We supply limb reconstruction sets to hospitals, whose patients now adjust their frames by hand for months.
We want a motorised hexapod external fixator, two rings joined by six struts, that carries out the correction itself.

1. Volume: 500 frames a year.
2. The frame carries 1,000 N along its axis. Each strut must lengthen against 500 N.
3. Correction runs in steps of 0.25 mm a strut, each within 6 s. Powered travel is at least 50 mm a strut, and one ring tilts at least 12 degrees each way from the mid position.
4. In theatre the gap between the rings can be set anywhere from 155 to 240 mm. Changing one strut by 40 mm by hand takes under 30 s.
5. In the mid position a limb of 130 mm diameter passes through, and the frame stays within a 330 mm circle and 270 mm of height.
6. Complete mass: 1.5 kg at most.
7. Free play between the rings, along the axis: 0.5 mm at most.
8. The frame is steam sterilised at 134 °C before fitting, then worn day and night for up to six months, with sweat and splashes. Nothing may snag on clothing or bedding.
9. Without power, every strut holds its length, shows it to the eye and can still be adjusted.
10. A carer can stop all movement within 0.5 s, and it stays stopped until it is deliberately released.
11. One charge lasts 30 days at 1 mm a day.
12. The rings take the 8 mm posts of our sets, are tightened with a 10 mm spanner, and don't hide the bone on X-rays.

---

**Loads and lengths**

I start with one strut. I put the lower joints on a 100 mm radius and the upper ones on 115 mm, in pairs, with 204 mm between the rings' inner faces. The joint centres stand 15 mm off each ring, so a strut is 194 mm long and leans 26 degrees. Shared evenly, 1,000 N gives 1,000 / (6 × cos 26°) = 185 N a strut. Bending loads some struts far more, so I keep the brief's 500 N as the rating and let the controller stop the motor at 650 N. The load path is sized for 650 N.

A ring gap of 155 to 240 mm needs strut lengths of about 151 to 227 mm. One long screw could cover that, but a 40 mm change in theatre would take 40 turns at 1 mm lead. A 5 mm lead is quicker, but its lead angle is 14 degrees, and with an oiled thread the friction angle is under 7, so the strut would run back without power. I therefore use two stages: a hand-set slide of -24 to +36 mm and a driven screw of -32 to +24 mm. Together they cover 138 to 254 mm.

**Where the motor goes**

A motor in line with the screw is slimmest. At 151 mm, however, the yokes take 25 mm, the drive nut 26, a 38 mm gearmotor its own length and the powered travel 50. That leaves 12 mm for a hand-set stage that needs 40. The motor also can't be steamed. So it sits beside the strut, in a module that clips on after sterilising. A central battery box would mean six cables to snag, so each module has its own cell, radio and board.

The gearmotor gives 0.5 N m at 9 rpm. Gears of 12, 21 and 32 teeth, module 0.5, turn a bronze drive nut on an M7 x 1 screw. The speed is 9 × 12/32 × 1 mm = 3.4 mm/min, or about 4.5 s for a step. I estimate that the train passes 0.75, so the nut gets 0.5 × 32/12 × 0.75 = 1.0 N m. The nut's journals take 19%, the detent 0.07 N m, and thread and thrust bearing 1.25 N mm per newton: (810 - 70) / 1.25 = 590 N. The thread's lead angle is under 3 degrees, so it holds without a brake. Two sprung balls click into four dimples under the gear, one click for 0.25 mm, which also guides anyone turning the knob by hand.

Two thrust ball bearings pinch the hub housing's roof, preloaded by a lock nut, so the drive nut has no end float. Each is rated at 2.4 kN static. When the strut is pulled, two 2 mm dowels carry the housing: 650 / (2 × 3.14) = 103 MPa in shear. Both end stops are on the drive nut itself, so a stall stays within nut, screw, screw pin and yoke.

**Locking the hand-set stage**

A friction clamp at a coefficient of 0.15 would need 650 / 0.15 = 4,300 N of squeeze on a thin tube. Instead, two hardened keys, three teeth each, drop into 90 degree notches across the rod, 3 mm apart. The 45 degree flanks turn 650 N into 325 N outward on each key, and a hardened sleeve holds that. To release it, one backs off the safety nut by two turns, lifts the sleeve 1.4 mm and turns it 60 degrees. The screw covers lengths between notches.

The rod is stainless 316, 9.93 mm outside and 8 mm inside. The weakest part for buckling is the hollow screw. Even if the whole strut at 254 mm were as thin as the thread's root, it would buckle at π² × 193,000 × 42 / 254² = 1,240 N.

Each end has a universal joint of crossed pins in a block. Two such joints leave the strut one freedom short, a twist. I let the screw turn in its nut: 10 degrees adds 0.03 mm, which the treatment plan allows for. The pointer rides on a bronze ring that runs free on the screw's foot, so it stays in its slot.

**Rings**

The rings are 10 mm plates with a 180 mm bore and three tabs. Each has 48 holes of 8.1 mm on the inner row and seven more in each tab. Aluminium would hide bone and add about 0.3 kg. I use woven carbon-epoxy laminate, routed, which X-rays pass; its plies lie in turn at 0 and 45 degrees, so that it is stiff all round. Phenolic laminate would be too soft, as the check shows.

**Making 3,000 struts a year**

Most strut pieces are turned from bar or tube, and many are then milled. Tube, hub housing and chassis are aluminium 7075, the tube and chassis hard anodised. Hardened stainless 420 is kept for what rubs or bites hard, such as joint pins, gears and lock keys. The keys are metal injection moulded and ground on their backs and ends. Shells, light band, saddle, latch and colour clips are injection moulded, which asks for draft and even walls; the gasket is die cut. Bearings, dowels, bushes, gearmotor and cell are bought.

Inside the module, three cores run from the cell and six from motor and encoder, each lead to a keyed plug on the board. The cell charges through the front wall, so there is no socket to seal. A magnet held at any module's front closes a reed that latches the motor supply off. The others halt because each module moves only while it hears "run" from the other five.

**Assembly and service**

The hub goes together first: gear, bearing, housing, bearing, knob, lock nut. It goes on the tube with its dowels; then come screw, rod, pointer, stop pin, keys and sleeve, and last the joints. In the module, chassis and motor clamp the upper shell, board and cell slide in with their leads already plugged, and the shells are welded shut. After sterilising, the module's collar passes over the plain tube, slides up onto its seat and is latched from behind. A faulty module is swapped whole, and with it off the knob turns the same nut by hand.

**Check against the brief**

1. 500 a year: met; no process here is stretched by it.
2. 1,000 N on the frame: met by estimate. With 333 N on each of three posts, midway between the strut pairs, a ring of 50 GPa carbon-epoxy sags 0.06 × 333 × 101³ / (50,000 × 1,470) = 0.28 mm in bending and some 0.14 mm in twist, about 0.4 mm in all. Phenolic is about six times softer and would sag some 2.4 mm. The stress beside a hole is 0.29 × 333 × 101 / 232 = 42 MPa, which carbon-epoxy bears several times over. 500 N a strut: met by calculation, 590 N.
3. Step time: met, 4.5 s. Powered travel: met, 56 mm. Tilt: 15 degrees takes at most 26 mm out and 27 mm in, so 12 degrees, which takes only about 26 × 12/15 = 21 mm out, fits the strokes; clearance between modules is to be tested.
4. Ring gap: the lengths give 138 to 269 mm, though at 155 mm the screws already stand 18 mm in; module clearance at the short end is to be tested. Hand setting in 30 s: to be tested.
5. Limb: met, about 150 mm free between the modules. Circle: met, about 290 mm. Height: met, 238 mm over the bolt heads.
6. Mass: missed. Two rings at 220 g and six struts with modules at 221 g make 1.77 kg, without the charging coils and the boards' components, which aren't in the model yet. Titanium rods, yokes and clamp bolts would save only part of the excess and cost more, so I ask the buyer: may the frame weigh 1.77 kg plus its coils, board components and force sensors, or is a lighter one worth the price?
7. Play: under 0.5 mm at the drawn clearances, but not yet shown with tolerances. Joints 0.12, lock 0.17 and thread 0.07 make 0.36 mm a strut. Along the axis that is 0.40 mm in the mid position and 0.44 mm at a ring gap of 155 mm, where the struts lean most. That leaves 0.06 mm for the tolerances of pins, keys, sleeve and thread, which have to be added up before release.
8. Steam: the modules come off and the struts drain; the ring laminate, the bonded gear, the thread locker and the acetal clips are to be tested. Splash sealing: to be tested. Sweat: not met yet, as hub housing, knob, rod core, safety nut and lock nut are bare aluminium against steel or bronze, where they would corrode; they have to be anodised. No cable or socket is exposed; whether bolt heads or latch tabs snag is to be tested.
9. Unpowered hold: met, by the thread. Adjustment: met, by the knob once the module is off. Reading: met, the scales on tube and rod give the length. The head at the screw's foot stops the screw at 24 mm out, where the pointer's tip stands 112 - 110.5 = 1.5 mm short of the module's edge; a lean of 1 degree brings that edge only 0.3 mm nearer. With a head 4 mm shorter, the module would hide the pointer in the last 2.5 mm of outward travel.
10. Stop: designed for 0.3 s, and to stay latched until the app's command resets it; both are to be tested, since the firmware is still to be written.
11. Charge: four steps take 0.54 A × 18 s = 2.7 mAh a day and sleep 0.24 mAh, so 30 days use about 90 of 700 mAh. The radio's share is to be tested.
12. Posts and spanner: met, 8.1 mm holes and 10 mm bolt heads. X-rays: the rings pass them; the steel struts and the modules still cast shadows.

Two weak spots remain. The thread must run dry: oiled, the same motor current could push two to three times as hard before the controller trips. And the module can lean by up to 1 degree on its seat, which loads one end of the gear teeth to an estimated 3,000 MPa. That is more than hardened 420 is rated for, even over the few hundred turns of a treatment, so it stays open: before release the idler's teeth have to be crowned or the seat's 0.07 mm clearance cut, and the pressure worked out again. It also needs a life test.

The oiled thread could injure a patient, so no frame may go to one until each strut has a force sensor in its load path that cuts the motor at 650 N, whatever the friction. How it bears steam and passes its signal to the module has to be worked out, and it adds mass and cost. The model doesn't have these sensors yet.

design.py (build123d, millimetres) builds the pieces and their assembly, and ends with product, the parts list, where each made piece names the folder of its shop programs. Its other words: bodies: what moves as one, the first standing still; joins: how the copies of a body hold; joints: a tree, each at 0 in the pose drawn; stops: copies that meet at the end of a range; loops: pins that close a linkage; couples: gears, screws, belts and cables; followers: pushed along until they touch; springs: their two ends; cables: drawn only; order: each copy with the way it comes from, and how far; show: about six seconds of the product at work; carries: the load of its use; yearly: how many are made in a year; spec: the ratings, loads, sizes and flows of such a product; drives: what moves each axis; tools: tool points with their payload. Part 1 of 3:

FILE: design.py
import math
from types import SimpleNamespace

from build123d import *


# ---------------------------------------------------------------- rings and bolts
RING_BORE, RING_D, RING_T, RING_EDGE = 180, 224, 10, 1
TAB_R, TAB_HALF, TAB_ROOT_HALF, TAB_FILLET = 123, 23, 28, 6  # the halves are angles
TAB_ANGLES = (30, 150, 270)
HOLE_D = 8.1
INNER_ROW_R, INNER_HOLES = 100, 48
OUTER_ROW_R, OUTER_PITCH, OUTER_HOLES = 115, 6.2, 7
INNER_PITCH = 360 / INNER_HOLES
RING_GAP, RING_TURN = 204, 60  # between the inner faces; the upper ring against the lower
HEAD_AF, HEAD_H, HEAD_D = 10, 7, 11.4  # for a 10 mm spanner
BOLT_M, BOLT_PITCH, BOLT_RELIEF_D, BOLT_RELIEF = 6, 0.75, 5, 1.3
CAP_HOLE_D, CAP_HOLE = 6, 13
SHOULDER_D, SHOULDER_L, SHANK_L = 7.9, RING_T - BOLT_RELIEF, 17.5

# ---------------------------------------------------------------- universal joints, from the joint's centre
YOKE_D, EAR_R, EAR_FLARE, FORK_GAP, THROAT = 12, 3.4, 2.6, 7.2, 7.5
CHEEK_HALF = 2.5  # beyond it the ears are bevelled inside, so that two yokes pass each other
RING_YOKE_H, YOKE_AF, ROD_YOKE_H, SCREW_YOKE_H = 15, 10, 10.5, 14.5
BLOCK_D, BLOCK_W = 8.6, 7.1
MAIN_PIN_D, MAIN_PIN_L, CROSS_PIN_D, CROSS_PIN_L = 4, 11.4, 2, 12
MAIN_PIN_HOLE, JOINT_SWING, PIN_PLAY = 2.3, 60, 0.03
BLADE_W, BLADE_DEPTH, LEAD_IN = 1, 0.6, 0.3  # slot by which a hidden cross hole is clocked; countersink of a pin's hole
RUN, TIGHT, PRESS = 0.05, 0.02, 0.03  # off the shaft in a running fit; interference of a ground dowel, and of a turned pin
COATED_RUN = 0.07  # off a shaft, where it or its bore is hard anodised

# ---------------------------------------------------------------- strut: z runs from the lower joint's centre, the pointer faces +x
ROD_D, ROD_BORE, ROD_TOP = 10, 8, 97
JOURNAL_D = ROD_D - COATED_RUN  # of the rod and of the drive nut
ROD_SPIGOT = 2.3  # pilots the yoke for its weld
ROD_SLOT_W = 3.1
ROD_FLAT = 4.85  # sinks the rod's scale clear of the tube's bore
DRAIN_D = 6  # lets the rod drain after steaming
COARSE, FINE = (-24, 36), (-32, 24)  # travel of the hand-set stage and of the screw; further out, the module would hide the pointer
TUBE_D, TUBE_END, TUBE_TOP, NOSE_D, NOSE_TOP = 14, 35, 125.9, 13, 47.8
TUBE_PITCH, TUBE_THREAD_END = 0.75, 53.5
SEAT_D, SEAT_Z, SEAT_TOP, LATCH_Z = 16.4, 112, 121, (116.3, 119.1)  # the module's seat
SEAT_FLAT, SEAT_FLAT_Z = 6.5, 116  # lets the module's idler and nose pass
SEAT_SHAFT = SEAT_D - COATED_RUN
SLOT_W, POINTER_Z = 4.5, 86.5
SCALE_ANGLE, TICK_DEPTH, LONG_TICK_DEPTH, LONG_TICK = 45, 0.15, 0.3, 5
KEY_Z, KEY_ANGLES, KEY_W, KEY_CORNER, KEY_TEETH, KEY_TIP, KEY_LIFT = 41.3, (90, 270), 3.8, 1.5, 3, 4.45, 0.85  # the coarse lock's two toothed keys
KEY_STOCK = 0.1  # ground off each end of a key, which leaves a flat between its moulded corners
WINDOW_W, WINDOW_L, WINDOW_CORNER = 4, 8, 1.1  # in the tube's nose, one for each key
RACK_PITCH, RACK_APEX = 3, 4.35  # 90 degree notches across the rod
STOP_D, STOP_L, STOP_Z, CORE_END = 3, 12, 49, 36.9
RETAINER_ID, RETAINER_OD, RETAINER_T, RETAINER_Z = 12.5, 14.8, 0.45, (35.7, 36.25)
SLEEVE_D, SLEEVE_TOP, SLEEVE_BORE, CLIP_SEAT_D, CLIP_Z = 21, 46.5, 13.08, 18.4, (35.8, 45.6)
LOBE_R, LOBE_OFFSET, RELEASE_TURN, RELEASE_LIFT, SAFETY_TURN = 4.5, 3, 60, 1.4, 720  # oval bore
BAYONET_Z, BAYONET_D, BAYONET_L, BAYONET_SLOT, LOCK_REST, OPEN_REST = 41.5, 2, 4, 2.1, 0.15, 0.2
CLIP_T, CLIP_GAP, CLIP_GAP_AT = 1.3, 85, 168
SAFETY_TOP, SAFETY_FLUTES, FLUTE_R, FLUTE_DEPTH = 51.5, 12, 1.5, 0.7
WAVE_OD, WAVE_ID, WAVE_H = 17.4, 14.4, 1.6
SCREW_M, LEAD, SCREW_HEAD_D, SCREW_RELIEF_D, SCREW_RELIEF = 7, 1, 7.6, 5.7, 2
SCREW_SOCKET_D, SCREW_SPIGOT, SCREW_PIN_AT, SCREW_BORE = 5.97, 6.5, 11.2, 4
TAIL_JOURNAL_D, TAIL_JOURNAL, TAIL_HEAD, TAIL_SOCKET_D, TAIL_GRIP, TAIL_BORE = 5, 4, 0.6, 4.5, 4, 3  # the pin in the screw's foot that carries the pointer's ring
TAIL_GAP = 0.4  # the tail pin never lands on the rod's core
POINTER_RING_D = ROD_BORE - 2 * RUN  # only this bronze ring touches the rod's bore
POINTER_SHANK, POINTER_NECK, POINTER_OUT, POINTER_RISE = 2, 2.6, 7, 0.7
DROP_R, DROP_AT, DROP_TIP = 1.5, -0.6, 2.1  # the pointer's drop-shaped index
GEAR_Z, GEAR_W = TUBE_TOP + 0.2, 5
FLANGE_D, FLANGE_T, FLANGE_TOP = 13, 1, GEAR_Z + GEAR_W + 0.2  # the drive nut's flange, sunk in its gear
SQUARE_AF, SQUARE_CORNER, SQUARE_D = 10, 3, 12  # the rounded square that keys the gear, and the round that it is milled from
THRUST_ID, THRUST_OD, THRUST_H, RACE_T, THRUST_SEAT = 10, 17, 5, 1.4, 17.1  # thrust ball bearings F10-17M
HUB_D, HUB_BORE, HUB_END, ROOF_T, HUB_LIP = 19.5, 17.3, 122, 1.2, 1
HUB_ROOF = FLANGE_TOP + THRUST_H  # the roof stands between the two thrust bearings
HUB_TOP, KNOB_FLOOR = HUB_ROOF + ROOF_T + HUB_LIP, HUB_ROOF + ROOF_T + THRUST_H
HUB_PIN_D, HUB_PIN_L, HUB_PIN_Z, HUB_PIN_ANGLES, HUB_PIN_OUT = 2, 6, 124, (0, 180), 2.2  # each dowel stands out of the skirt, for a lug of the module's collar
NOTCH_W, NOTCH_TOP, FLARE, FLARE_H = 9.7, 131.7, 1.2, 1.2
KNOB_D, KNOB_AF, KNOB_END, KNOB_STEP, KNOB_NECK_D, KNOB_TOP, KNOB_CHAMFER, KNOB_HOLE_D, KNOB_HOLE_Z = 24, 22, 132, 140.3, 19.5, 143.9, 1.2, 2.5, 136
KNOB_NECK_AF = 18.5
KNOB_GAP = 0.35  # the knob's skirt never touches the hub
LOCK_AF, LOCK_D, NUT_TOP = 15, 16.6, 147
TAKE_UP = 0.7  # knob and lock nut can follow low bearings this far down the drive nut
NUT_END, NUT_AF, NUT_FLAT_Z, NUT_STEP = 121.6, 8.6, KNOB_FLOOR - TAKE_UP, KNOB_TOP - 0.2
LOCK_RECESS_D, LOCK_RECESS_Z = ROD_D + 0.2, NUT_STEP + TAKE_UP  # passes over the drive nut's step
LOCK_M, LOCK_PITCH, LOCK_RELIEF_D, LOCK_RELIEF = 9, 0.5, 8.3, 1
BALL_D, DETENT_R, DETENT_HOLE, DETENT_FLOOR, DIMPLE_D, DIMPLE, CLICKS, DETENT_AT, DETENT_LIFT = 2, 6.5, 2.05, 119.8, 1.2, 0.4, 4, (90, 270), 0.3
DETENT_WIRE, DETENT_OD, DETENT_COILS, DETENT_FREE = 0.35, 1.9, 7, 5.5  # 4 N on each of the two balls

# ---------------------------------------------------------------- module: z as on the strut, the front faces -y
MODULE_TURN = 35  # against the pointer
BIG_LOBE, BIG_R, SMALL_LOBE, SMALL_R, WAIST_R = (-20.5, -22), 13, (3, -24), 11, 16
SHELL_BOTTOM, BAND_Z, SHELL_TOP, WALL, DRAFT, SHELL_EDGE = 77, (104.3, 107), 127, 1.5, 0.6, 1
SEAM_Z, COVER_SEAM_Z, SEAM = 124.3, 132.2, 0.25  # the steps round the tops of the shell and of the gear cover
TONGUE, TONGUE_T, TONGUE_GAP, INSIDE_EDGE = 1.8, 1.1, 0.1, 0.5
RIDGE_H, RIDGE_W, RIDGE_LEAN = 0.3, 0.5, 35  # energy directors of the two welds
RIM_Z = (BAND_Z[0] - RIDGE_H, BAND_Z[1] + RIDGE_H)  # the shells' rims stand on the ridges; welding melts these and closes each seam
COVER_AT, COVER_R, SADDLE_END, SADDLE_TOP, FORK_HALF, FORK_TIP = (-1.5, -10.5), 17.5, 112, 134.5, 14, 5
SLOPE_FROM, SLOPE_END, SLOPE_R, SLOPE_EDGE = -7, 124.5, 8, 0.5
WELL_R, GATE_HALF = 12.4, 6.3
COLLAR_R, COLLAR_END, COLLAR_GAP, LATCH_ROOM = 12.2, 112.3, 14.2, 10.6  # the latch spreads to 10.1 as it snaps over the tube
LUG_R, LUG_FACE, LUG_BACK, LUG_TOP = HUB_D / 2 + 0.2, HUB_PIN_D / 2 + COATED_RUN, 4.4, HUB_PIN_Z + HUB_PIN_D / 2  # on the collar's arms, within the saddle's fork
LATCH_R, LATCH_GAP, GRIP_TOP = 9.6, 12.5, SEAT_TOP - 0.2
GRIP_HALF, GRIP_WAIST, GRIP_BACK, GRIP_LIP = 5.5, 3.3, 15, 1.5  # a tab with a lip on each side, for finger and thumb
MODULE_LIFT = SEAT_TOP - SEAT_Z + 0.2  # the collar goes over the plain tube, then slides up onto the seat
DECK_Z, GASKET_T, GASKET_GAP, CHASSIS_T = 120.3, 1.5, 1.2, 4.5
CHASSIS_Z = DECK_Z + GASKET_GAP
CHASSIS_TOP = CHASSIS_Z + CHASSIS_T
CHASSIS_R, CHASSIS_BACK, NOSE_HALF, NOSE_TIP, LAND_R, LAND_END_R = 15.6, -13.2, 4.75, -7.4, 3.2, 1.8
NOSE_CHAMFER, NOSE_CHAMFER_END = 0.8, -10.5
GEAR_MODULE, NUT_TEETH, IDLER_TEETH, PINION_TEETH, PINION_SHIFT, BACKLASH = 0.5, 32, 21, 12, 0.4, 0.05
POINT_HALF, POINT_ANGLE = 0.88, 90  # a vee in each gap points the teeth that slide into mesh
KNOB_TURN = -3.5 * 360 / NUT_TEETH  # a flat of the knob stands over the pointer, and at every click a gap of the gear faces the idler
IDLER_Y = -GEAR_MODULE * (NUT_TEETH + IDLER_TEETH) / 2
MOTOR_Y = IDLER_Y - GEAR_MODULE * ((IDLER_TEETH + PINION_TEETH) / 2 + PINION_SHIFT)
BUSH_D, BUSH_PLAY, IDLER_BUSH_L, SHAFT_BUSH_L = 4.5, 0.04, GEAR_W, 3  # wrapped bushes ISO 3547 for a 3 mm shaft
IDLER_HEAD_D, IDLER_HEAD = 6, 0.6
PINION_W, BOND = 4.5, 0.04  # keyed by the flat and bonded
MOTOR_D, MOTOR_L, PILOT_D, PILOT_L, SHAFT_D, SHAFT_FLAT, SHAFT_L = 12, 38, 5, 2.7, 3, 1, 12
PILOT_PLAY, ENCODER_D, ENCODER_L = 0.02, 11, 4  # the pilot has less play than the bush, so the shaft runs free in it
MOTOR_FACE = DECK_Z - WALL
MOTOR_M, MOTOR_SCREW_X, MOTOR_SCREW_L, MOTOR_SCREW_SINK = 1.6, 4.7, 8, 1.7
SEAL_CORD, GLAND_TOP = 1.2, CHASSIS_TOP - SHAFT_BUSH_L
BOSS_R, BOSS_ANGLES, BOSS_D, SADDLE_SCREW_D, SADDLE_SCREW_L = 13.7, (230, 317.5), 4.6, 2.2, 13
CELL_AT, CELL_D, CELL_L, PAD_D, PAD_T, PAD_GAP = (-21, -20.3), 16.6, 36, 12, 3, 2.15  # 16340 cell
CELL_Z = SHELL_BOTTOM + WALL + PAD_GAP
BOARD_X, BOARD_Y, BOARD_Z, BOARD_W, BOARD_H, BOARD_T = -9, -30.5, 79.3, 32, 39, 1
RIB_T, RIB_TOP, CRADLE_ANGLES, LOWER_RIBS, UPPER_RIBS, NOTCH, UPPER_RIB_END = 1.2, 87, (120, 200), (-12.1, 4), (-16.5, 4), 2, 115.5
SOCKET_X, SOCKET_Z, SOCKET_PINS = -9.3, {"motor": 89.5, "cell": 97.9}, {"motor": 6, "cell": 3}  # JST SH, 1 mm pitch
SOCKET_W, SOCKET_H, PLUG_W, PLUG_H, PLUG_SEAT, WIRE_D = 2.9, 4.25, 1.7, 5, 1.3, 0.6

# ---------------------------------------------------------------- the pose
LOWER_AT = (30 + INNER_PITCH, 150 - INNER_PITCH, 150 + INNER_PITCH, 270 - INNER_PITCH, 270 + INNER_PITCH, 30 - INNER_PITCH)
UPPER_AT = (90 - OUTER_PITCH, 90 + OUTER_PITCH, 210 - OUTER_PITCH, 210 + OUTER_PITCH, 330 - OUTER_PITCH, 330 + OUTER_PITCH)
MODULE_AT = (-72, 100, -72, 33, -72, 29)  # each module's turn about its strut; at 0 it faces outward
YOKE_CLOCK = (90, -90, 90, 0, 90, 0)  # the rod yoke is welded on at this angle
COLOURS = {"Red": "#d0342c", "Orange": "#e8952a", "Yellow": "#c9cf2e", "Green": "#2fb84a", "Blue": "#2aa5dc", "Violet": "#55409a"}
LOWER_RING_Z = HEAD_H
UPPER_RING_Z = LOWER_RING_Z + RING_T + RING_GAP
LOW = (Align.CENTER, Align.CENTER, Align.MIN)


def polar(r, angle, centre=(0, 0)):
    return centre[0] + r * math.cos(math.radians(angle)), centre[1] + r * math.sin(math.radians(angle))


def strut_places(k):
    """Where the pieces of strut k stand."""
    low = Vector(*polar(INNER_ROW_R, LOWER_AT[k]), LOWER_RING_Z + RING_T + RING_YOKE_H)
    high = Vector(*polar(OUTER_ROW_R, UPPER_AT[k]), UPPER_RING_Z - RING_YOKE_H)
    along, up = (high - low).normalized(), Vector(0, 0, 1)
    outward = Vector(low.X + high.X, low.Y + high.Y, 0)
    base = Location(Plane(low, x_dir=along.cross(outward), z_dir=along))
    module = base * Rot(0, 0, MODULE_AT[k])
    tube = module * Rot(0, 0, -MODULE_TURN)
    screw = tube * Rot(0, 0, YOKE_CLOCK[k])
    strut_pin = Plane(screw).x_dir
    ring_pin = strut_pin.cross(up).normalized()
    stand = lambda at, x, z: Location(Plane(at, x_dir=x, z_dir=z))
    return SimpleNamespace(
        n=k + 1, low=low, high=high, along=along, length=(high - low).length, tube=tube, screw=screw, module=module, knob=module * Rot(0, 0, KNOB_TURN), strut_pin=strut_pin, ring_pin=ring_pin,
        ring_yokes=[stand(low, ring_pin, up), stand(high, ring_pin, -up)], rod_yoke=stand(low, strut_pin, -along), screw_yoke=stand(high, strut_pin, along),
        crosses=[stand(low, strut_pin, ring_pin), stand(high, strut_pin, ring_pin)])


STRUTS = [strut_places(k) for k in range(6)]
STRUT_L = STRUTS[0].length
BOSSES = [polar(BOSS_R, a, COVER_AT) for a in BOSS_ANGLES]
MOTOR_SCREWS = [(x, MOTOR_Y) for x in (-MOTOR_SCREW_X, MOTOR_SCREW_X)]
TOOTH_YS = [RACK_PITCH * (k - (KEY_TEETH - 1) / 2) for k in range(KEY_TEETH)]  # along a key, from its middle
RACK_ZS = [KEY_Z + TOOTH_YS[0] + z for z in range(COARSE[0], COARSE[1] + KEY_TEETH * RACK_PITCH, RACK_PITCH)]
KEY_L, KEY_ROOT, KEY_BACK = WINDOW_L - COATED_RUN, ROD_D / 2 + RUN, SLEEVE_BORE / 2 - RUN


def ticks(zs, diameter):
    """(z, diameter, depth) of each tick of a scale."""
    return [(z, diameter(z), TICK_DEPTH if k % LONG_TICK else LONG_TICK_DEPTH) for k, z in enumerate(zs)]


# The strut's length is the sum of two readings: the pointer's on the tube, and that of the tube's end on the rod, a tick for each notch.
TUBE_TICKS = ticks([POINTER_Z + mm for mm in range(FINE[0], FINE[1] + 1)], lambda z: TUBE_D if z < SEAT_Z else SEAT_SHAFT)
ROD_TICKS = ticks(range(TUBE_END + COARSE[1], TUBE_END + COARSE[0], -RACK_PITCH), lambda z: 2 * ROD_FLAT)
TUBE_SLOT = (POINTER_Z + FINE[0] - 0.5, POINTER_Z + FINE[1] + 0.5)  # the pointer never meets its ends
STOP_SLOT = (STOP_Z + COARSE[0], STOP_Z + COARSE[1])
POINTER_SLOT = (STOP_SLOT[0], ROD_TOP + ROD_SLOT_W)
SLEEVE_SEAT = RETAINER_Z[0] + RETAINER_T
DETENT_Z = GEAR_Z - math.sqrt(BALL_D**2 - DIMPLE_D**2) / 2
DETENT_SEAT = DETENT_Z - math.sqrt(BALL_D**2 - (DETENT_OD - 2 * DETENT_WIRE) ** 2) / 2
DETENT_FITTED = DETENT_SEAT - DETENT_FLOOR
DETENTS = [polar(DETENT_R, MODULE_TURN + KNOB_TURN + a) for a in DETENT_AT]  # in the tube's top


# ---------------------------------------------------------------- turned outlines: (diameter, z) or (diameter, z, chamfer)
def broken(outline):
    """The outline as (radius, z), with its corners chamfered."""
    corners, points = [Vector(p[0] / 2, p[1]) for p in outline], []
    for i, (p, here) in enumerate(zip(outline, corners)):
        sides = (corners[i - 1], corners[(i + 1) % len(corners)])
        points += [here + (side - here).normalized() * p[2] for side in sides] if len(p) > 2 else [here]
    return [(p.X, p.Y) for p in points]


def half_section(outline):
    with BuildSketch(Plane.XZ, mode=Mode.PRIVATE) as section:
        with BuildLine():
            Polyline(*broken(outline), close=True)
        make_face()
    return section.sketch


BOLT = [(0, HEAD_H), (HEAD_D, HEAD_H, 0.6), (HEAD_D, 0), (SHOULDER_D, 0), (SHOULDER_D, -SHOULDER_L, 0.3), (BOLT_RELIEF_D, -SHOULDER_L),
        (BOLT_RELIEF_D, -RING_T), (BOLT_M, -RING_T), (BOLT_M, -SHANK_L, 0.5), (0, -SHANK_L)]
SCREW_END, SCREW_SHOULDER = POINTER_Z + TAIL_JOURNAL / 2, STRUT_L - SCREW_YOKE_H
TAIL_SEAT, TAIL_END, TAIL_TOP = SCREW_END - TAIL_JOURNAL, SCREW_END - TAIL_JOURNAL - TAIL_HEAD, SCREW_END + TAIL_GRIP
SCREW_HEAD_TOP, NUT_NOSE = NUT_END - FINE[1], SCREW_SHOULDER + FINE[0]  # the drive nut is both stops: its foot for the screw's head, its nose for the screw's yoke
CORE_TOP = TAIL_END + FINE[0] - TAIL_GAP
SCREW_THREAD, SCREW_SPIGOT_D = SCREW_HEAD_TOP + SCREW_RELIEF, SCREW_SOCKET_D - RUN
NUT_GEAR_D = GEAR_MODULE * (NUT_TEETH + 2)
POINTER_BACK, POINTER_STEP, POINTER_HEAD = TAIL_JOURNAL_D / 2 + 0.1, POINTER_RING_D / 2, ROD_D / 2 + 0.1
RING_YOKE = [(0, EAR_R), (YOKE_D, EAR_R), (YOKE_D, -RING_YOKE_H, 0.3), (0, -RING_YOKE_H)]
ROD_YOKE = [(DRAIN_D, EAR_R), (YOKE_D, EAR_R), (YOKE_D, -ROD_YOKE_H, 0.3), (ROD_BORE - RUN, -ROD_YOKE_H), (ROD_BORE - RUN, -ROD_YOKE_H - ROD_SPIGOT, 0.3), (DRAIN_D, -ROD_YOKE_H - ROD_SPIGOT)]
SCREW_YOKE = [(SCREW_SOCKET_D, EAR_R), (YOKE_D, EAR_R), (YOKE_D, -SCREW_YOKE_H, 0.5), (SCREW_SOCKET_D, -SCREW_YOKE_H, 0.3)]
BLOCK = [(MAIN_PIN_D - TIGHT, BLOCK_W / 2, 0.3), (BLOCK_D, BLOCK_W / 2, 0.3), (BLOCK_D, -BLOCK_W / 2, 0.3), (MAIN_PIN_D - TIGHT, -BLOCK_W / 2, 0.3)]
MAIN_PIN = [(0, MAIN_PIN_L / 2), (MAIN_PIN_D, MAIN_PIN_L / 2, 0.3), (MAIN_PIN_D, -MAIN_PIN_L / 2, 0.3), (0, -MAIN_PIN_L / 2)]
ROD = [(ROD_BORE, ROD_TOP, 0.4), (JOURNAL_D, ROD_TOP, 0.3), (JOURNAL_D, ROD_YOKE_H), (ROD_BORE, ROD_YOKE_H, 0.3)]
CORE = [(0, CORE_TOP), (ROD_BORE - RUN, CORE_TOP, 0.3), (ROD_BORE - RUN, CORE_END, 0.3), (0, CORE_END)]
TUBE = [(ROD_D, TUBE_TOP, 0.3), (HUB_BORE - 2 * RUN, TUBE_TOP, 0.4), (HUB_BORE - 2 * RUN, HUB_END), (HUB_D, HUB_END), (HUB_D, SEAT_TOP), (SEAT_SHAFT, SEAT_TOP), (SEAT_SHAFT, SEAT_Z, 0.45),
        (TUBE_D, SEAT_Z), (TUBE_D, NOSE_TOP + 0.5), (NOSE_D, NOSE_TOP), (NOSE_D, TUBE_END, 0.3), (ROD_D, TUBE_END, 0.3)]
SLEEVE = [(SLEEVE_BORE, SLEEVE_TOP, 0.3), (SLEEVE_D, SLEEVE_TOP), (SLEEVE_D, CLIP_Z[1]), (CLIP_SEAT_D, CLIP_Z[1]), (CLIP_SEAT_D, CLIP_Z[0]), (SLEEVE_D, CLIP_Z[0]),
          (SLEEVE_D, TUBE_END, 0.3), (RETAINER_OD + 0.4, TUBE_END), (RETAINER_OD + 0.4, SLEEVE_SEAT), (SLEEVE_BORE, SLEEVE_SEAT)]
SAFETY_NUT = [(TUBE_D, SAFETY_TOP), (SLEEVE_D, SAFETY_TOP, 0.6), (SLEEVE_D, SLEEVE_TOP, 0.3), (WAVE_OD + 0.2, SLEEVE_TOP), (WAVE_OD + 0.2, SLEEVE_TOP + WAVE_H), (TUBE_D, SLEEVE_TOP + WAVE_H)]
SCREW = [(SCREW_BORE, SCREW_SHOULDER + SCREW_SPIGOT), (SCREW_SPIGOT_D, SCREW_SHOULDER + SCREW_SPIGOT, 0.3), (SCREW_SPIGOT_D, SCREW_SHOULDER), (SCREW_M, SCREW_SHOULDER, 0.3),
         (SCREW_M, SCREW_THREAD), (SCREW_RELIEF_D, SCREW_THREAD), (SCREW_RELIEF_D, SCREW_HEAD_TOP), (SCREW_HEAD_D, SCREW_HEAD_TOP), (SCREW_HEAD_D, SCREW_END, 0.3),
         (TAIL_SOCKET_D, SCREW_END, 0.1), (TAIL_SOCKET_D, TAIL_TOP + 0.5), (SCREW_BORE, TAIL_TOP + 0.5)]
TAIL_PIN = [(TAIL_BORE, TAIL_TOP), (TAIL_SOCKET_D + PRESS, TAIL_TOP, 0.3), (TAIL_SOCKET_D + PRESS, SCREW_END), (TAIL_JOURNAL_D - RUN, SCREW_END), (TAIL_JOURNAL_D - RUN, TAIL_SEAT),
            (SCREW_HEAD_D, TAIL_SEAT), (SCREW_HEAD_D, TAIL_END, 0.3), (TAIL_BORE, TAIL_END)]
POINTER_RING = [(TAIL_JOURNAL_D, SCREW_END - RUN), (POINTER_RING_D, SCREW_END - RUN, 0.2), (POINTER_RING_D, TAIL_SEAT + RUN, 0.2), (TAIL_JOURNAL_D, TAIL_SEAT + RUN, 0.3)]
POINTER = [(0, POINTER_OUT), (SLOT_W - 0.1, POINTER_OUT), (SLOT_W - 0.1, POINTER_HEAD), (POINTER_NECK, POINTER_HEAD), (POINTER_NECK, POINTER_STEP),
           (POINTER_SHANK + PRESS, POINTER_STEP), (POINTER_SHANK + PRESS, POINTER_BACK, 0.15), (0, POINTER_BACK)]
DRIVE_NUT = [(SCREW_M, NUT_NOSE), (LOCK_M, NUT_NOSE, 0.3), (LOCK_M, NUT_STEP + LOCK_RELIEF), (LOCK_RELIEF_D, NUT_STEP + LOCK_RELIEF), (LOCK_RELIEF_D, NUT_STEP), (JOURNAL_D, NUT_STEP, 0.3),
             (JOURNAL_D, FLANGE_TOP), (FLANGE_D, FLANGE_TOP), (FLANGE_D, FLANGE_TOP - FLANGE_T), (SQUARE_D, FLANGE_TOP - FLANGE_T), (SQUARE_D, GEAR_Z), (JOURNAL_D, GEAR_Z),
             (JOURNAL_D, NUT_END, 0.4), (SCREW_M, NUT_END)]
GEAR_RECESS_D, GEAR_RECESS_Z = FLANGE_D + 2 * RUN, FLANGE_TOP - FLANGE_T - GEAR_Z
HUB = [(THRUST_SEAT, HUB_TOP, 0.3), (HUB_D, HUB_TOP, 0.4), (HUB_D, HUB_END, 0.1), (HUB_BORE, HUB_END, 0.3), (HUB_BORE, NOTCH_TOP + 0.3), (THRUST_SEAT, NOTCH_TOP + 0.7), (THRUST_SEAT, HUB_ROOF),
       (ROD_D, HUB_ROOF, 0.1), (ROD_D, HUB_ROOF + ROOF_T), (THRUST_SEAT, HUB_ROOF + ROOF_T)]
KNOB = [(NUT_AF - 0.6, KNOB_TOP), (KNOB_NECK_D, KNOB_TOP, 0.8), (KNOB_NECK_D, KNOB_STEP), (KNOB_D, KNOB_STEP, KNOB_CHAMFER), (KNOB_D, KNOB_END, 0.4), (HUB_D + 2 * KNOB_GAP, KNOB_END, 0.3),
        (HUB_D + 2 * KNOB_GAP, HUB_TOP + KNOB_GAP), (HUB_BORE, HUB_TOP + KNOB_GAP, 0.3), (HUB_BORE, KNOB_FLOOR), (NUT_AF - 0.6, KNOB_FLOOR)]
LOCK_NUT = [(LOCK_M, NUT_TOP), (LOCK_D, NUT_TOP, 0.6), (LOCK_D, KNOB_TOP, 0.3), (LOCK_RECESS_D, KNOB_TOP), (LOCK_RECESS_D, LOCK_RECESS_Z), (LOCK_M, LOCK_RECESS_Z)]
IDLER = [(BUSH_D, GEAR_W, 0.3), (GEAR_MODULE * (IDLER_TEETH + 2), GEAR_W, 0.2), (GEAR_MODULE * (IDLER_TEETH + 2), 0), (BUSH_D, 0)]
IDLER_JOURNAL = GEAR_W + 0.2
IDLER_PIN = [(0, IDLER_JOURNAL + IDLER_HEAD), (IDLER_HEAD_D, IDLER_JOURNAL + IDLER_HEAD), (IDLER_HEAD_D, IDLER_JOURNAL), (SHAFT_D, IDLER_JOURNAL), (SHAFT_D, -CHASSIS_T, 0.3), (0, -CHASSIS_T)]
IDLER_PIN_FLOOR = CHASSIS_Z - 1.5  # the reamer runs out in the collar


def radial(angle, z=0):
    """A plane through the strut's axis that looks outward at this angle; its y runs along the strut."""
    return Plane((0, 0, z), x_dir=(*polar(1, angle + 90), 0), z_dir=(*polar(1, angle), 0))


def mouth(angle, z, width):
    """Where a cross hole enters a piece of this width."""
    return radial(angle, z).offset(width / 2)


def vee(half, angle, length):
    """What a pointed cutter takes from under z = 0: a groove, twice half wide, that starts at the origin and runs along x."""
    depth = half / math.tan(math.radians(angle / 2))
    with BuildPart(mode=Mode.PRIVATE) as groove:
        with BuildSketch(Plane.YZ):
            Polygon((0, -depth), (half, 0), (-half, 0), align=None)
        extrude(amount=length)
        with BuildSketch(Plane.YZ):
            Polygon((0, -depth), (half, 0), (0, 0), align=None)
        revolve(axis=Axis.Z, revolution_arc=180)
    return groove.part


# ---------------------------------------------------------------- frame
def ring_outline():
    with BuildSketch(mode=Mode.PRIVATE) as plan:
        with BuildLine():
            for a in TAB_ANGLES:
                Line(polar(RING_D / 2, a - TAB_ROOT_HALF), polar(TAB_R, a - TAB_HALF))
                ThreePointArc(polar(TAB_R, a - TAB_HALF), polar(TAB_R, a), polar(TAB_R, a + TAB_HALF))
                Line(polar(TAB_R, a + TAB_HALF), polar(RING_D / 2, a + TAB_ROOT_HALF))
                ThreePointArc(polar(RING_D / 2, a + TAB_ROOT_HALF), polar(RING_D / 2, a + 60), polar(RING_D / 2, a + 120 - TAB_ROOT_HALF))
        make_face()
        fillet(plan.vertices(), TAB_FILLET)
    return plan.sketch


def make_ring():
    with BuildPart() as ring:
        extrude(ring_outline(), RING_T)
        Hole(RING_BORE / 2)
        fillet(ring.edges().group_by(Axis.Z)[0] + ring.edges().group_by(Axis.Z)[-1], RING_EDGE)
        with PolarLocations(INNER_ROW_R, INNER_HOLES):
            Hole(HOLE_D / 2)
        for a in TAB_ANGLES:
            with PolarLocations(OUTER_ROW_R, OUTER_HOLES, a - OUTER_PITCH * (OUTER_HOLES - 1) / 2, OUTER_PITCH * OUTER_HOLES):
                Hole(HOLE_D / 2)
    return ring.part


def hexagon_waste(z, across):
    with BuildSketch(Plane.XY.offset(z), mode=Mode.PRIVATE) as waste:
        Circle(across)
        RegularPolygon(across / 2, 6, major_radius=False, mode=Mode.SUBTRACT)
    return waste.sketch


def make_clamp_bolt():
    """Its shoulder is shorter than the ring is thick, so it clamps the yoke to the ring."""
    with BuildPart() as bolt:
        revolve(half_section(BOLT), Axis.Z)
        extrude(hexagon_waste(0, HEAD_AF), HEAD_H, mode=Mode.SUBTRACT)
        with Locations((0, 0, HEAD_H)):
            Hole(CAP_HOLE_D / 2, CAP_HOLE)
    return bolt.part


def ear_waste():
    """What is cut away beside the ears of a yoke, seen along its pin."""
    with BuildSketch(Plane.YZ, mode=Mode.PRIVATE) as waste:
        with BuildLine():
            Polyline((-YOKE_D, -THROAT), (-EAR_R, -THROAT), (-EAR_R, 0))
            ThreePointArc((-EAR_R, 0), (0, EAR_R), (EAR_R, 0))
            Polyline((EAR_R, 0), (EAR_R, -THROAT), (YOKE_D, -THROAT), (YOKE_D, YOKE_D), (-YOKE_D, YOKE_D), (-YOKE_D, -THROAT))
        make_face()
        fillet(waste.vertices().group_by(Axis.Y)[0].sort_by(Axis.X)[1:3], EAR_FLARE)
    return waste.sketch


def cheek(side):
    """One side of a yoke's throat, seen along the yoke: a flat between two bevels of 45 degrees."""
    half, bevel = FORK_GAP / 2, YOKE_D / 4
    return [(side * x, side * y) for x, y in ((half + bevel, -CHEEK_HALF - bevel), (half, -CHEEK_HALF), (half, CHEEK_HALF), (half + bevel, CHEEK_HALF + bevel))]


def yoke(outline, pin):
    with BuildPart(mode=Mode.PRIVATE) as part:
        revolve(half_section(outline), Axis.Z)
        with BuildSketch(Plane.XY.offset(-THROAT)):
            Polygon(*cheek(1), (0, YOKE_D), *cheek(-1), (0, -YOKE_D), align=None)
        extrude(amount=2 * YOKE_D, mode=Mode.SUBTRACT)
        extrude(ear_waste(), YOKE_D, both=True, mode=Mode.SUBTRACT)
        with Locations(mouth(0, 0, YOKE_D)):
            CounterSinkHole((pin + PIN_PLAY) / 2, pin / 2 + LEAD_IN, 2 * YOKE_D, 90)
    return part.part


def make_ring_yoke():
    with BuildPart() as part:
        add(yoke(RING_YOKE, MAIN_PIN_D))
        with Locations((0, 0, -THROAT)):
            Cylinder(BOLT_M / 2, RING_YOKE_H, align=(Align.CENTER, Align.CENTER, Align.MAX), mode=Mode.SUBTRACT)
        with Locations(radial(90).offset(YOKE_AF / 2), radial(270).offset(YOKE_AF / 2)):  # flats for a 10 mm spanner
            Box(YOKE_D, 3 * RING_YOKE_H, YOKE_D, align=LOW, mode=Mode.SUBTRACT)
    return part.part


def make_rod_yoke():
    return yoke(ROD_YOKE, CROSS_PIN_D)


def make_screw_yoke():
    with BuildPart() as part:
        add(yoke(SCREW_YOKE, CROSS_PIN_D))
        with Locations(mouth(0, -SCREW_PIN_AT, YOKE_D)):
            CounterSinkHole((CROSS_PIN_D - TIGHT) / 2, CROSS_PIN_D / 2 + LEAD_IN, 2 * YOKE_D, 90)
    return part.part


def make_cross_block():
    with BuildPart() as part:
        revolve(half_section(BLOCK), Axis.Z)
        Box(BLOCK_W, 2 * BLOCK_D, 2 * BLOCK_D, mode=Mode.INTERSECT)
        with Locations(mouth(0, 0, BLOCK_W)):
            CounterSinkHole((CROSS_PIN_D - TIGHT) / 2, CROSS_PIN_D / 2 + LEAD_IN, 2 * BLOCK_W, 90)
    return part.part


def make_main_pin():
    """Pressed into the block by a blade in its slot, which lines up the cross hole; the blade's shoulder stops on the ear."""
    with BuildPart() as part:
        revolve(half_section(MAIN_PIN), Axis.Z)
        with Locations(Plane.YZ):
            Hole(MAIN_PIN_HOLE / 2)
        with Locations((0, 0, MAIN_PIN_L / 2)):
            Box(2 * MAIN_PIN_D, BLADE_W, 2 * BLADE_DEPTH, mode=Mode.SUBTRACT)
    return part.part


# ---------------------------------------------------------------- strut
def long_slot(angle, ends, width):
    with BuildSketch(radial(angle, sum(ends) / 2), mode=Mode.PRIVATE) as slot:
        SlotCenterToCenter(ends[1] - ends[0], width, rotation=90)
    return slot.sketch


def grooves(angle, rows, point):
    """A row of vees of this point angle, each (z, diameter, depth), seen across the strut."""
    with BuildSketch(Plane((0, 0, 0), x_dir=(*polar(1, angle), 0), z_dir=(*polar(1, angle - 90), 0)), mode=Mode.PRIVATE) as vees:
        for z, d, depth in rows:
            half = (depth + 0.1) * math.tan(math.radians(point / 2))
            Polygon((d / 2 - depth, z), (d / 2 + 0.1, z - half), (d / 2 + 0.1, z + half), align=None)
    return vees.sketch


def make_lower_rod():
    with BuildPart() as rod:
        revolve(half_section(ROD), Axis.Z)
        extrude(long_slot(0, POINTER_SLOT, ROD_SLOT_W), ROD_D, mode=Mode.SUBTRACT)
        extrude(long_slot(180, STOP_SLOT, ROD_SLOT_W), ROD_D, mode=Mode.SUBTRACT)
        for angle in KEY_ANGLES:  # the rod pushes freed keys out of these, even when dry
            extrude(grooves(angle, [(z, ROD_D, ROD_D / 2 - RACK_APEX) for z in RACK_ZS], 90), ROD_D / 2, both=True, mode=Mode.SUBTRACT)
        with Locations(radial(SCALE_ANGLE).offset(ROD_FLAT)):
            Box(ROD_D, 3 * ROD_TOP, ROD_D, align=LOW, mode=Mode.SUBTRACT)
        extrude(grooves(SCALE_ANGLE, ROD_TICKS, 60), ROD_D / 4, both=True, mode=Mode.SUBTRACT)
    return rod.part


def lock_key(back=0, ends=0):
    """z points away from the strut's axis, y along it; back and ends are what the grinder takes off these."""
    tip, root = KEY_TIP - RACK_APEX, KEY_ROOT - RACK_APEX
    with BuildPart(mode=Mode.PRIVATE) as key:
        with BuildSketch(Plane.YZ):
            with Locations((0, KEY_ROOT)):
                Rectangle(2 * KEY_L, KEY_BACK, align=(Align.CENTER, Align.MIN))
            with Locations(*[(y, 0) for y in TOOTH_YS]):
                Polygon((-tip, KEY_TIP), (tip, KEY_TIP), (root, KEY_ROOT), (-root, KEY_ROOT), align=None)
        extrude(amount=KEY_W, both=True)
        with BuildSketch():
            RectangleRounded(KEY_W, KEY_L + 2 * KEY_STOCK, KEY_CORNER)
        extrude(amount=SLEEVE_BORE, mode=Mode.INTERSECT)
        Cylinder(KEY_BACK + back, KEY_L + 2 * ends, rotation=(90, 0, 0), mode=Mode.INTERSECT)
    return key.part


def make_lock_key():
    """Flat flanks on the rod, and a back that has the sleeve's curve: at 650 N the two keys press 80 MPa on the rod, 150 on the windows' ends and 40 on the sleeve; one alone bears it too."""
    return lock_key()


def make_rod_core():
    """Backs the slotted rod behind the keys. It is pinned while it rests on the yoke's spigot, clocked by a blade through the drain."""
    with BuildPart() as core:
        revolve(half_section(CORE), Axis.Z)
        with Locations(mouth(0, STOP_Z, ROD_BORE - RUN)):
            CounterSinkHole((STOP_D - TIGHT) / 2, STOP_D / 2 + LEAD_IN, 2 * ROD_BORE, 90)
        with Locations((0, 0, CORE_END)):
            Box(2 * ROD_BORE, BLADE_W, 2 * BLADE_DEPTH, mode=Mode.SUBTRACT)
    return core.part


def turned_groove(d, ends):
    return half_section([(d, ends[0]), (SLEEVE_D, ends[0]), (SLEEVE_D, ends[1]), (d, ends[1])])


def key_window(angle):
    with BuildSketch(radial(angle, KEY_Z), mode=Mode.PRIVATE) as window:
        RectangleRounded(WINDOW_W, WINDOW_L, WINDOW_CORNER)
    return window.sketch


def make_tube():
    """The flange over the seat stops the module's collar from below and the hub housing from above."""
    with BuildPart() as tube:
        revolve(half_section(TUBE), Axis.Z)
        extrude(long_slot(0, TUBE_SLOT, SLOT_W), SEAT_D, mode=Mode.SUBTRACT)
        revolve(turned_groove(TUBE_D, LATCH_Z), Axis.Z, mode=Mode.SUBTRACT)
        revolve(turned_groove(RETAINER_ID, RETAINER_Z), Axis.Z, mode=Mode.SUBTRACT)
        with Locations(radial(MODULE_TURN + 270, SEAT_FLAT_Z).offset(SEAT_FLAT)):
            Box(HUB_D, HUB_D, HUB_D, align=(Align.CENTER, Align.MIN, Align.MIN), mode=Mode.SUBTRACT)
        for angle in KEY_ANGLES:
            extrude(key_window(angle), NOSE_D, mode=Mode.SUBTRACT)
        with Locations(mouth(0, STOP_Z, TUBE_D)):
            CounterSinkHole((STOP_D - TIGHT) / 2, STOP_D / 2 + LEAD_IN, 2 * TUBE_D, 90)
        with Locations(mouth(0, BAYONET_Z, NOSE_D)):
            CounterSinkHole((BAYONET_D - TIGHT) / 2, BAYONET_D / 2 + LEAD_IN / 2, NOSE_D / 2, 90)
        with Locations(radial(MODULE_TURN + HUB_PIN_ANGLES[0], HUB_PIN_Z)):
            Hole((HUB_PIN_D - TIGHT) / 2)
        with Locations(*[(*at, DETENT_FLOOR) for at in DETENTS]):
            Cylinder(DETENT_HOLE / 2, TUBE_TOP - DETENT_FLOOR, align=LOW, mode=Mode.SUBTRACT)
        for angle in (SCALE_ANGLE, -SCALE_ANGLE):
            extrude(grooves(angle, TUBE_TICKS, 60), TUBE_D / 4, both=True, mode=Mode.SUBTRACT)
    return tube.part


def bayonet_slot(angle):
    """The half of the L-shaped slot that ends at this angle. Only the locked end has a leg: open, the sleeve stays lifted in a shallow rest,
    so that the safety nut can't go home and the tube's black nose stands out below."""
    leg = RELEASE_LIFT + LOCK_REST if angle == 0 else OPEN_REST
    channel = math.copysign(CLIP_SEAT_D / 2 * math.sin(math.radians(RELEASE_TURN / 2)), -RELEASE_TURN / 2 - angle)
    with BuildSketch(radial(angle, BAYONET_Z), mode=Mode.PRIVATE) as slot:
        with Locations((0, leg / 2 - RELEASE_LIFT)):
            SlotCenterToCenter(leg, BAYONET_SLOT, rotation=90)
        with Locations((channel / 2, -RELEASE_LIFT)):
            SlotCenterToCenter(abs(channel), BAYONET_SLOT)
    return slot.sketch


def make_release_sleeve():
    with BuildPart() as sleeve:
        revolve(half_section(SLEEVE), Axis.Z)
        with Locations((0, 0, SLEEVE_TOP)), PolarLocations(LOBE_OFFSET, 2, 90 - RELEASE_TURN):
            Hole(LOBE_R, SLEEVE_TOP)
        for angle in (0, -RELEASE_TURN):
            extrude(bayonet_slot(angle), SLEEVE_D, mode=Mode.SUBTRACT)
    return sleeve.part


def make_safety_nut():
    with BuildPart() as nut:
        revolve(half_section(SAFETY_NUT), Axis.Z)
        with Locations((0, 0, SAFETY_TOP)), PolarLocations(SLEEVE_D / 2 - FLUTE_DEPTH + FLUTE_R, SAFETY_FLUTES):
            Hole(FLUTE_R, SAFETY_TOP)
    return nut.part


def make_colour_clip():
    foot, top = CLIP_Z[0] + 0.1, CLIP_Z[1] - 0.1
    lean = (top - foot) * math.tan(math.radians(DRAFT))
    with BuildPart() as clip:
        with BuildSketch(Plane((0, 0, 0), x_dir=(*polar(1, CLIP_GAP_AT + CLIP_GAP / 2), 0), z_dir=(*polar(1, CLIP_GAP_AT + CLIP_GAP / 2 - 90), 0))):
            inner, outer = CLIP_SEAT_D / 2, CLIP_SEAT_D / 2 + CLIP_T + lean
            Polygon((inner, foot), (outer, foot), (outer - lean, top), (inner + lean, top), align=None)
        revolve(axis=Axis.Z, revolution_arc=360 - CLIP_GAP)
    return clip.part


def make_screw():
    """Both ends of a strut are clamped, so the screw turns a little in its nut as the frame moves, and the rings take its torque."""
    with BuildPart() as screw:
        revolve(half_section(SCREW), Axis.Z)
        with Locations(radial(0, STRUT_L - SCREW_PIN_AT)):
            Hole((CROSS_PIN_D - TIGHT) / 2)
    return screw.part


def make_tail_pin():
    """Pressed into the screw's foot up to its journal; hollow, so that the screw drains."""
    with BuildPart() as pin:
        revolve(half_section(TAIL_PIN), Axis.Z)
    return pin.part


def make_pointer_ring():
    """Guides the screw's foot in the rod. It runs free on the tail pin, so that the pointer stays in its slot while the screw turns."""
    with BuildPart() as ring:
        revolve(half_section(POINTER_RING), Axis.Z)
        with Locations(mouth(0, POINTER_Z, POINTER_RING_D)):
            Hole(POINTER_SHANK / 2, POINTER_RING_D / 2)
    return ring.part


def pointer_drop():
    """Its tip points at the scale."""
    flank = math.degrees(math.acos(DROP_R / (DROP_TIP - DROP_AT)))
    with BuildSketch(Plane.XY.offset(POINTER_OUT - POINTER_RISE), mode=Mode.PRIVATE) as drop:
        with BuildLine():
            ThreePointArc(*[polar(DROP_R, a, (DROP_AT, 0)) for a in (flank, 180, -flank)])
            Polyline(polar(DROP_R, -flank, (DROP_AT, 0)), (DROP_TIP, 0), polar(DROP_R, flank, (DROP_AT, 0)))
        make_face()
    return drop.sketch


def make_pointer():
    with BuildPart() as pointer:
        revolve(half_section(POINTER), Axis.Z)
        with Locations((0, 0, POINTER_OUT - POINTER_RISE)):
            Cylinder(SLOT_W, POINTER_RISE, align=LOW, mode=Mode.SUBTRACT)
        extrude(pointer_drop(), POINTER_RISE, dir=(0, 0, 1))
    return pointer.part


def tooth_gaps(teeth, z, shift=0):
    """The gaps of an involute spur gear of 20 degrees; a tooth stands on +x."""
    pitch, angle = GEAR_MODULE * teeth / 2, math.radians(20)
    base, root, out = pitch * math.cos(angle), pitch + (shift - 1.25) * GEAR_MODULE, pitch + (shift + 1.1) * GEAR_MODULE
    involute = lambda a: math.tan(a) - a
    half = lambda r: math.degrees((math.pi / 2 - 2 * shift * math.tan(angle)) / teeth + BACKLASH / 2 / pitch - involute(angle) + involute(math.acos(min(base / r, 1))))
    with BuildSketch(mode=Mode.PRIVATE) as gap:
        with BuildLine():
            for side in (1, -1):
                ThreePointArc(*[polar(r, side * half(r)) for r in (base, pitch, out)])
            Polyline(polar(base, half(base)), polar(root, half(base)), polar(root, -half(base)), polar(base, -half(base)))
            ThreePointArc(polar(out, half(out)), (out, 0), polar(out, -half(out)))
        make_face()
    with BuildSketch(Plane.XY.offset(z), mode=Mode.PRIVATE) as gaps:
        with PolarLocations(0, teeth, 180 / teeth):
            add(gap.sketch)
    return gaps.sketch


def tooth_points(teeth, end):
    """The vees that point the teeth of a gear at this end; the plane looks away from the gear."""
    groove = vee(POINT_HALF, POINT_ANGLE, 2 * GEAR_MODULE)
    return [Location(end) * Rot(0, 0, (k + 0.5) * 360 / teeth) * Pos(GEAR_MODULE * teeth / 2, 0) * groove for k in range(teeth)]


def gear_square(z, gap=0):
    with BuildSketch(Plane.XY.offset(z), mode=Mode.PRIVATE) as square:
        RectangleRounded(SQUARE_AF + 2 * gap, SQUARE_AF + 2 * gap, SQUARE_CORNER + gap)
    return square.sketch

def make_nut_gear():
    """Hardened, and bonded on the drive nut's square. With the idler it has 3.8 mm of common flank: at peak 1130 MPa on the flanks and 200 at the root."""
    points = tooth_points(NUT_TEETH, Plane((0, 0, 0), x_dir=(1, 0, 0), z_dir=(0, 0, -1)))
    with BuildPart() as gear:
        Cylinder(NUT_GEAR_D / 2, GEAR_W, align=LOW)
        extrude(gear_square(0, BOND), GEAR_W, mode=Mode.SUBTRACT)
        with Locations((0, 0, GEAR_RECESS_Z)):
            Cylinder(GEAR_RECESS_D / 2, FLANGE_T, align=LOW, mode=Mode.SUBTRACT)
        extrude(tooth_gaps(NUT_TEETH, 0), GEAR_W, mode=Mode.SUBTRACT)
        add(points, mode=Mode.SUBTRACT)
        with PolarLocations(DETENT_R, CLICKS):  # the detent's dimples
            Cylinder(DIMPLE_D / 2, DIMPLE, align=LOW, mode=Mode.SUBTRACT)
    return gear.part


def make_drive_nut():
    """Threaded over its whole length, so that it guides the screw whether or not the screw's head is in the rod. Its nose stands proud of the lock nut."""
    with BuildPart() as nut:
        revolve(half_section(DRIVE_NUT), Axis.Z)
        with BuildSketch(Plane.XY.offset(GEAR_Z)):
            Circle(FLANGE_D)
            add(gear_square(0), mode=Mode.SUBTRACT)
        extrude(amount=GEAR_RECESS_Z, mode=Mode.SUBTRACT)
        with Locations(*[mouth(a, NUT_FLAT_Z, NUT_AF) for a in (0, 180)]):  # flats that key the knob
            Box(ROD_D, ROD_D, ROD_D, align=(Align.CENTER, Align.MIN, Align.MIN), mode=Mode.SUBTRACT)
    return nut.part


def gear_notch():
    """Open downward and flared: the idler slides in, and its flanks line the module up by the nose of the chassis."""
    half, rim = NOTCH_W / 2, HUB_END - NOTCH_TOP
    side = [(half, 0), (half, rim + FLARE_H), (half + FLARE, rim), (half + FLARE, rim - 2 * FLARE_H)]
    with BuildSketch(radial(270, NOTCH_TOP), mode=Mode.PRIVATE) as notch:
        Polygon(*side[::-1], *[(-x, y) for x, y in side], align=None)
        fillet(notch.vertices().group_by(Axis.Y)[-1] + notch.vertices().group_by(Axis.Y)[0], 1.6)
    return notch.sketch


def make_hub_housing():
    """Carries the strut's load from the bearings on its roof to the tube: by its rim when pushed; when pulled, by two dowels, tight in its skirt and in the spigot.
    Their outer ends take the module's torque. At 650 N and full torque they see 110 MPa of shear, and the skirt under them 130."""
    with BuildPart() as hub:
        revolve(half_section(HUB), Axis.Z)
        extrude(gear_notch(), HUB_D, mode=Mode.SUBTRACT)
        with Locations(*[mouth(a, HUB_PIN_Z, HUB_D) for a in HUB_PIN_ANGLES]):
            CounterSinkHole((HUB_PIN_D - TIGHT) / 2, HUB_PIN_D / 2 + LEAD_IN / 2, HUB_D / 4, 90)
    return hub.part


def knob_bore():
    """Fits the drive nut's flats."""
    with BuildSketch(Plane.XY.offset(KNOB_FLOOR), mode=Mode.PRIVATE) as bore:
        Circle(ROD_D / 2)
        Rectangle(NUT_AF + COATED_RUN, 2 * ROD_D, mode=Mode.INTERSECT)
    return bore.sketch


def make_knob():
    with BuildPart() as knob:
        revolve(half_section(KNOB), Axis.Z)
        Box(KNOB_AF, KNOB_AF, KNOB_TOP, align=LOW, mode=Mode.INTERSECT)
        with BuildSketch(Plane.XY.offset(KNOB_STEP)):  # the neck's flats
            Circle(KNOB_D)
            Rectangle(KNOB_NECK_AF, KNOB_NECK_AF, mode=Mode.SUBTRACT)
        extrude(amount=KNOB_TOP - KNOB_STEP, mode=Mode.SUBTRACT)
        extrude(knob_bore(), KNOB_TOP - KNOB_FLOOR, mode=Mode.SUBTRACT)
        with Locations((0, 0, KNOB_TOP)), PolarLocations(KNOB_D / 2 - FLUTE_DEPTH + FLUTE_R, 4, 45):
            Hole(FLUTE_R, KNOB_TOP)
        with Locations(radial(0, KNOB_HOLE_Z), radial(90, KNOB_HOLE_Z)):  # for flushing
            Hole(KNOB_HOLE_D / 2)
    return knob.part


def make_lock_nut():
    """Run down on the knob until the two thrust bearings pinch the hub's roof with 100 N: no end float, whatever the stack's tolerances."""
    with BuildPart() as nut:
        revolve(half_section(LOCK_NUT), Axis.Z)
        extrude(hexagon_waste(KNOB_TOP, LOCK_AF), NUT_TOP - KNOB_TOP, mode=Mode.SUBTRACT)
    return nut.part


def make_detent_spring():
    with BuildPart() as spring:
        Cylinder(DETENT_OD / 2, DETENT_FITTED, align=LOW)
        Hole(DETENT_OD / 2 - DETENT_WIRE)
    return spring.part


# ---------------------------------------------------------------- module
def kidney(z, inset=0):
    """The module's section: two lobes, a flat front, and a waist toward the strut."""
    big, small = Vector(BIG_LOBE), Vector(SMALL_LOBE)
    a, b, c = BIG_R + WAIST_R, SMALL_R + WAIST_R, (small - big).length
    waist = big + (small - big).normalized().rotate(Axis.Z, math.degrees(math.acos((a * a + c * c - b * b) / (2 * a * c)))) * a
    r1, r2, across, front = BIG_R - inset, SMALL_R - inset, Vector(1, 0), Vector(0, -1)
    p1, p2 = big + (waist - big).normalized() * r1, small + (waist - small).normalized() * r2
    with BuildSketch(Plane.XY.offset(z), mode=Mode.PRIVATE) as plan:
        with BuildLine():
            ThreePointArc(p1, big - across * r1, big + front * r1)
            Line(big + front * r1, small + front * r2)
            ThreePointArc(small + front * r2, small + across * r2, p2)
            RadiusArc(p2, p1, WAIST_R + inset)
        make_face()
    return plan.sketch


def drafted(sketch, height, draft=DRAFT):
    """A solid that narrows as it rises, or as it falls if the height is negative."""
    face = sketch.faces()[0]
    face = face if face.normal_at().Z * height > 0 else -face
    return Solid.extrude_taper(face, (0, 0, height), draft)


def post(at, z, r, height, draft=DRAFT):
    """A round solid from z, narrowing over its height."""
    return Solid.make_cone(r, r - abs(height) * math.tan(math.radians(draft)), abs(height), Plane((*at, z), z_dir=(0, 0, height)))


def bar(x, y, z, height, draft=DRAFT):
    """A drafted block over the spans x and y."""
    with BuildSketch(Plane.XY.offset(z), mode=Mode.PRIVATE) as plan:
        with Locations((sum(x) / 2, sum(y) / 2)):
            Rectangle(abs(x[1] - x[0]), abs(y[1] - y[0]))
    return drafted(plan.sketch, height, draft)


BOARD_SLOT = (BOARD_Y - 0.1, BOARD_Y + BOARD_T + 0.1)
FRONT = BIG_LOBE[1] - BIG_R


def make_lower_shell():
    floor, depth = SHELL_BOTTOM + WALL, RIM_Z[0] - SHELL_BOTTOM
    with BuildPart(mode=Mode.PRIVATE) as ribs:
        for x, back in zip(LOWER_RIBS, (0, MOTOR_Y - MOTOR_D / 2 - 0.6)):
            add(bar((x - RIB_T / 2, x + RIB_T / 2), (FRONT, back), floor, RIB_TOP - floor))
        add(bar((-BOARD_W, BOARD_W), BOARD_SLOT, BOARD_Z + NOTCH, RIB_TOP - floor, -DRAFT), mode=Mode.SUBTRACT)
        with Locations(CELL_AT):
            for a in CRADLE_ANGLES:
                add(bar((CELL_D / 2 + 0.05, CELL_D), (-RIB_T / 2, RIB_T / 2), floor, RIB_TOP - floor), rotation=(0, 0, a))
        add(drafted(kidney(RIM_Z[0], WALL / 2), -depth), mode=Mode.INTERSECT)
    with BuildPart(mode=Mode.PRIVATE) as room:
        add(drafted(kidney(RIM_Z[0], WALL), WALL - depth))
        fillet(room.edges().group_by(Axis.Z)[0], INSIDE_EDGE)
    with BuildPart() as shell:
        add(drafted(kidney(RIM_Z[0]), -depth))
        fillet(shell.edges().group_by(Axis.Z)[0], SHELL_EDGE)
        add(room.part, mode=Mode.SUBTRACT)
        add(ribs.part)
    return shell.part


def deck_holes():
    return [((0, MOTOR_Y), PILOT_D + 0.2), *[(at, MOTOR_M + 0.2) for at in MOTOR_SCREWS], *[(at, SADDLE_SCREW_D + 0.2) for at in BOSSES]]


def upper_shell_room():
    height = SHELL_TOP - WALL - RIM_Z[1]
    with BuildPart(mode=Mode.PRIVATE) as room:
        add(drafted(kidney(RIM_Z[1], WALL), height))
        fillet(room.edges().group_by(Axis.Z)[-1], INSIDE_EDGE)
        add(post(COVER_AT, MOTOR_FACE, COVER_R + WALL, height, -DRAFT), mode=Mode.SUBTRACT)
    return room.part


def upper_shell_ribs():
    with BuildPart(mode=Mode.PRIVATE) as ribs:
        for x in UPPER_RIBS:
            add(bar((x - RIB_T / 2, x + RIB_T / 2), (FRONT, BOARD_SLOT[1] + 1.2), SHELL_TOP - WALL, UPPER_RIB_END - SHELL_TOP + WALL))
        add(bar((-BOARD_W, BOARD_W), BOARD_SLOT, BOARD_Z + BOARD_H + 0.1, -RIB_TOP / 10, -DRAFT), mode=Mode.SUBTRACT)
        add(bar((BIG_LOBE[0] - BIG_R, CELL_AT[0] + PAD_D / 2), (CELL_AT[1] - RIB_T / 2, CELL_AT[1] + RIB_T / 2), SHELL_TOP - WALL, MOTOR_FACE - SHELL_TOP + WALL))
        add(drafted(kidney(RIM_Z[1], WALL / 2), SHELL_TOP - RIM_Z[1]), mode=Mode.INTERSECT)
    return ribs.part


def make_upper_shell():
    room, ribs = upper_shell_room(), upper_shell_ribs()
    with BuildPart() as shell:
        add(drafted(kidney(RIM_Z[1]), SEAM_Z - RIM_Z[1]))
        add(drafted(kidney(RIM_Z[1], SEAM), SHELL_TOP - RIM_Z[1]))
        fillet(shell.edges().group_by(Axis.Z)[-1], SHELL_EDGE)
        add(room, mode=Mode.SUBTRACT)
        add(ribs)
        add(post(COVER_AT, DECK_Z, COVER_R, SHELL_TOP - RIM_Z[1], -DRAFT), mode=Mode.SUBTRACT)  # the saddle's recess
        for at, d in deck_holes():
            with Locations((*at, DECK_Z)):
                Hole(d / 2, WALL)
    return shell.part


def weld_ridge(z, height):
    """An energy director all round, on the middle of a shell's rim."""
    return drafted(kidney(z, (WALL - RIDGE_W) / 2), height, RIDGE_LEAN) - drafted(kidney(z, (WALL + RIDGE_W) / 2), height, -RIDGE_LEAN)


def make_light_band():
    height, ridges = BAND_Z[1] - BAND_Z[0], [weld_ridge(BAND_Z[0], -RIDGE_H), weld_ridge(BAND_Z[1], RIDGE_H)]
    inner = WALL + TONGUE_GAP + TONGUE_T
    with BuildPart() as band:
        extrude(kidney(BAND_Z[0] - TONGUE, WALL + TONGUE_GAP), height + 2 * TONGUE, dir=(0, 0, 1))
        extrude(kidney(BAND_Z[0]), height, dir=(0, 0, 1))
        extrude(kidney(BAND_Z[0] - TONGUE, inner), height + 2 * TONGUE, dir=(0, 0, 1), mode=Mode.SUBTRACT)
        with BuildSketch(Plane.XY.offset(BAND_Z[0] - TONGUE)):  # the tongues stop short of the motor
            add(kidney(0, WALL))
            with Locations((0, MOTOR_Y)):
                Rectangle(MOTOR_D - 2, MOTOR_D + 4, align=(Align.CENTER, Align.MIN), mode=Mode.INTERSECT)
        extrude(amount=height + 2 * TONGUE, dir=(0, 0, 1), mode=Mode.SUBTRACT)
        add(ridges)
    return band.part
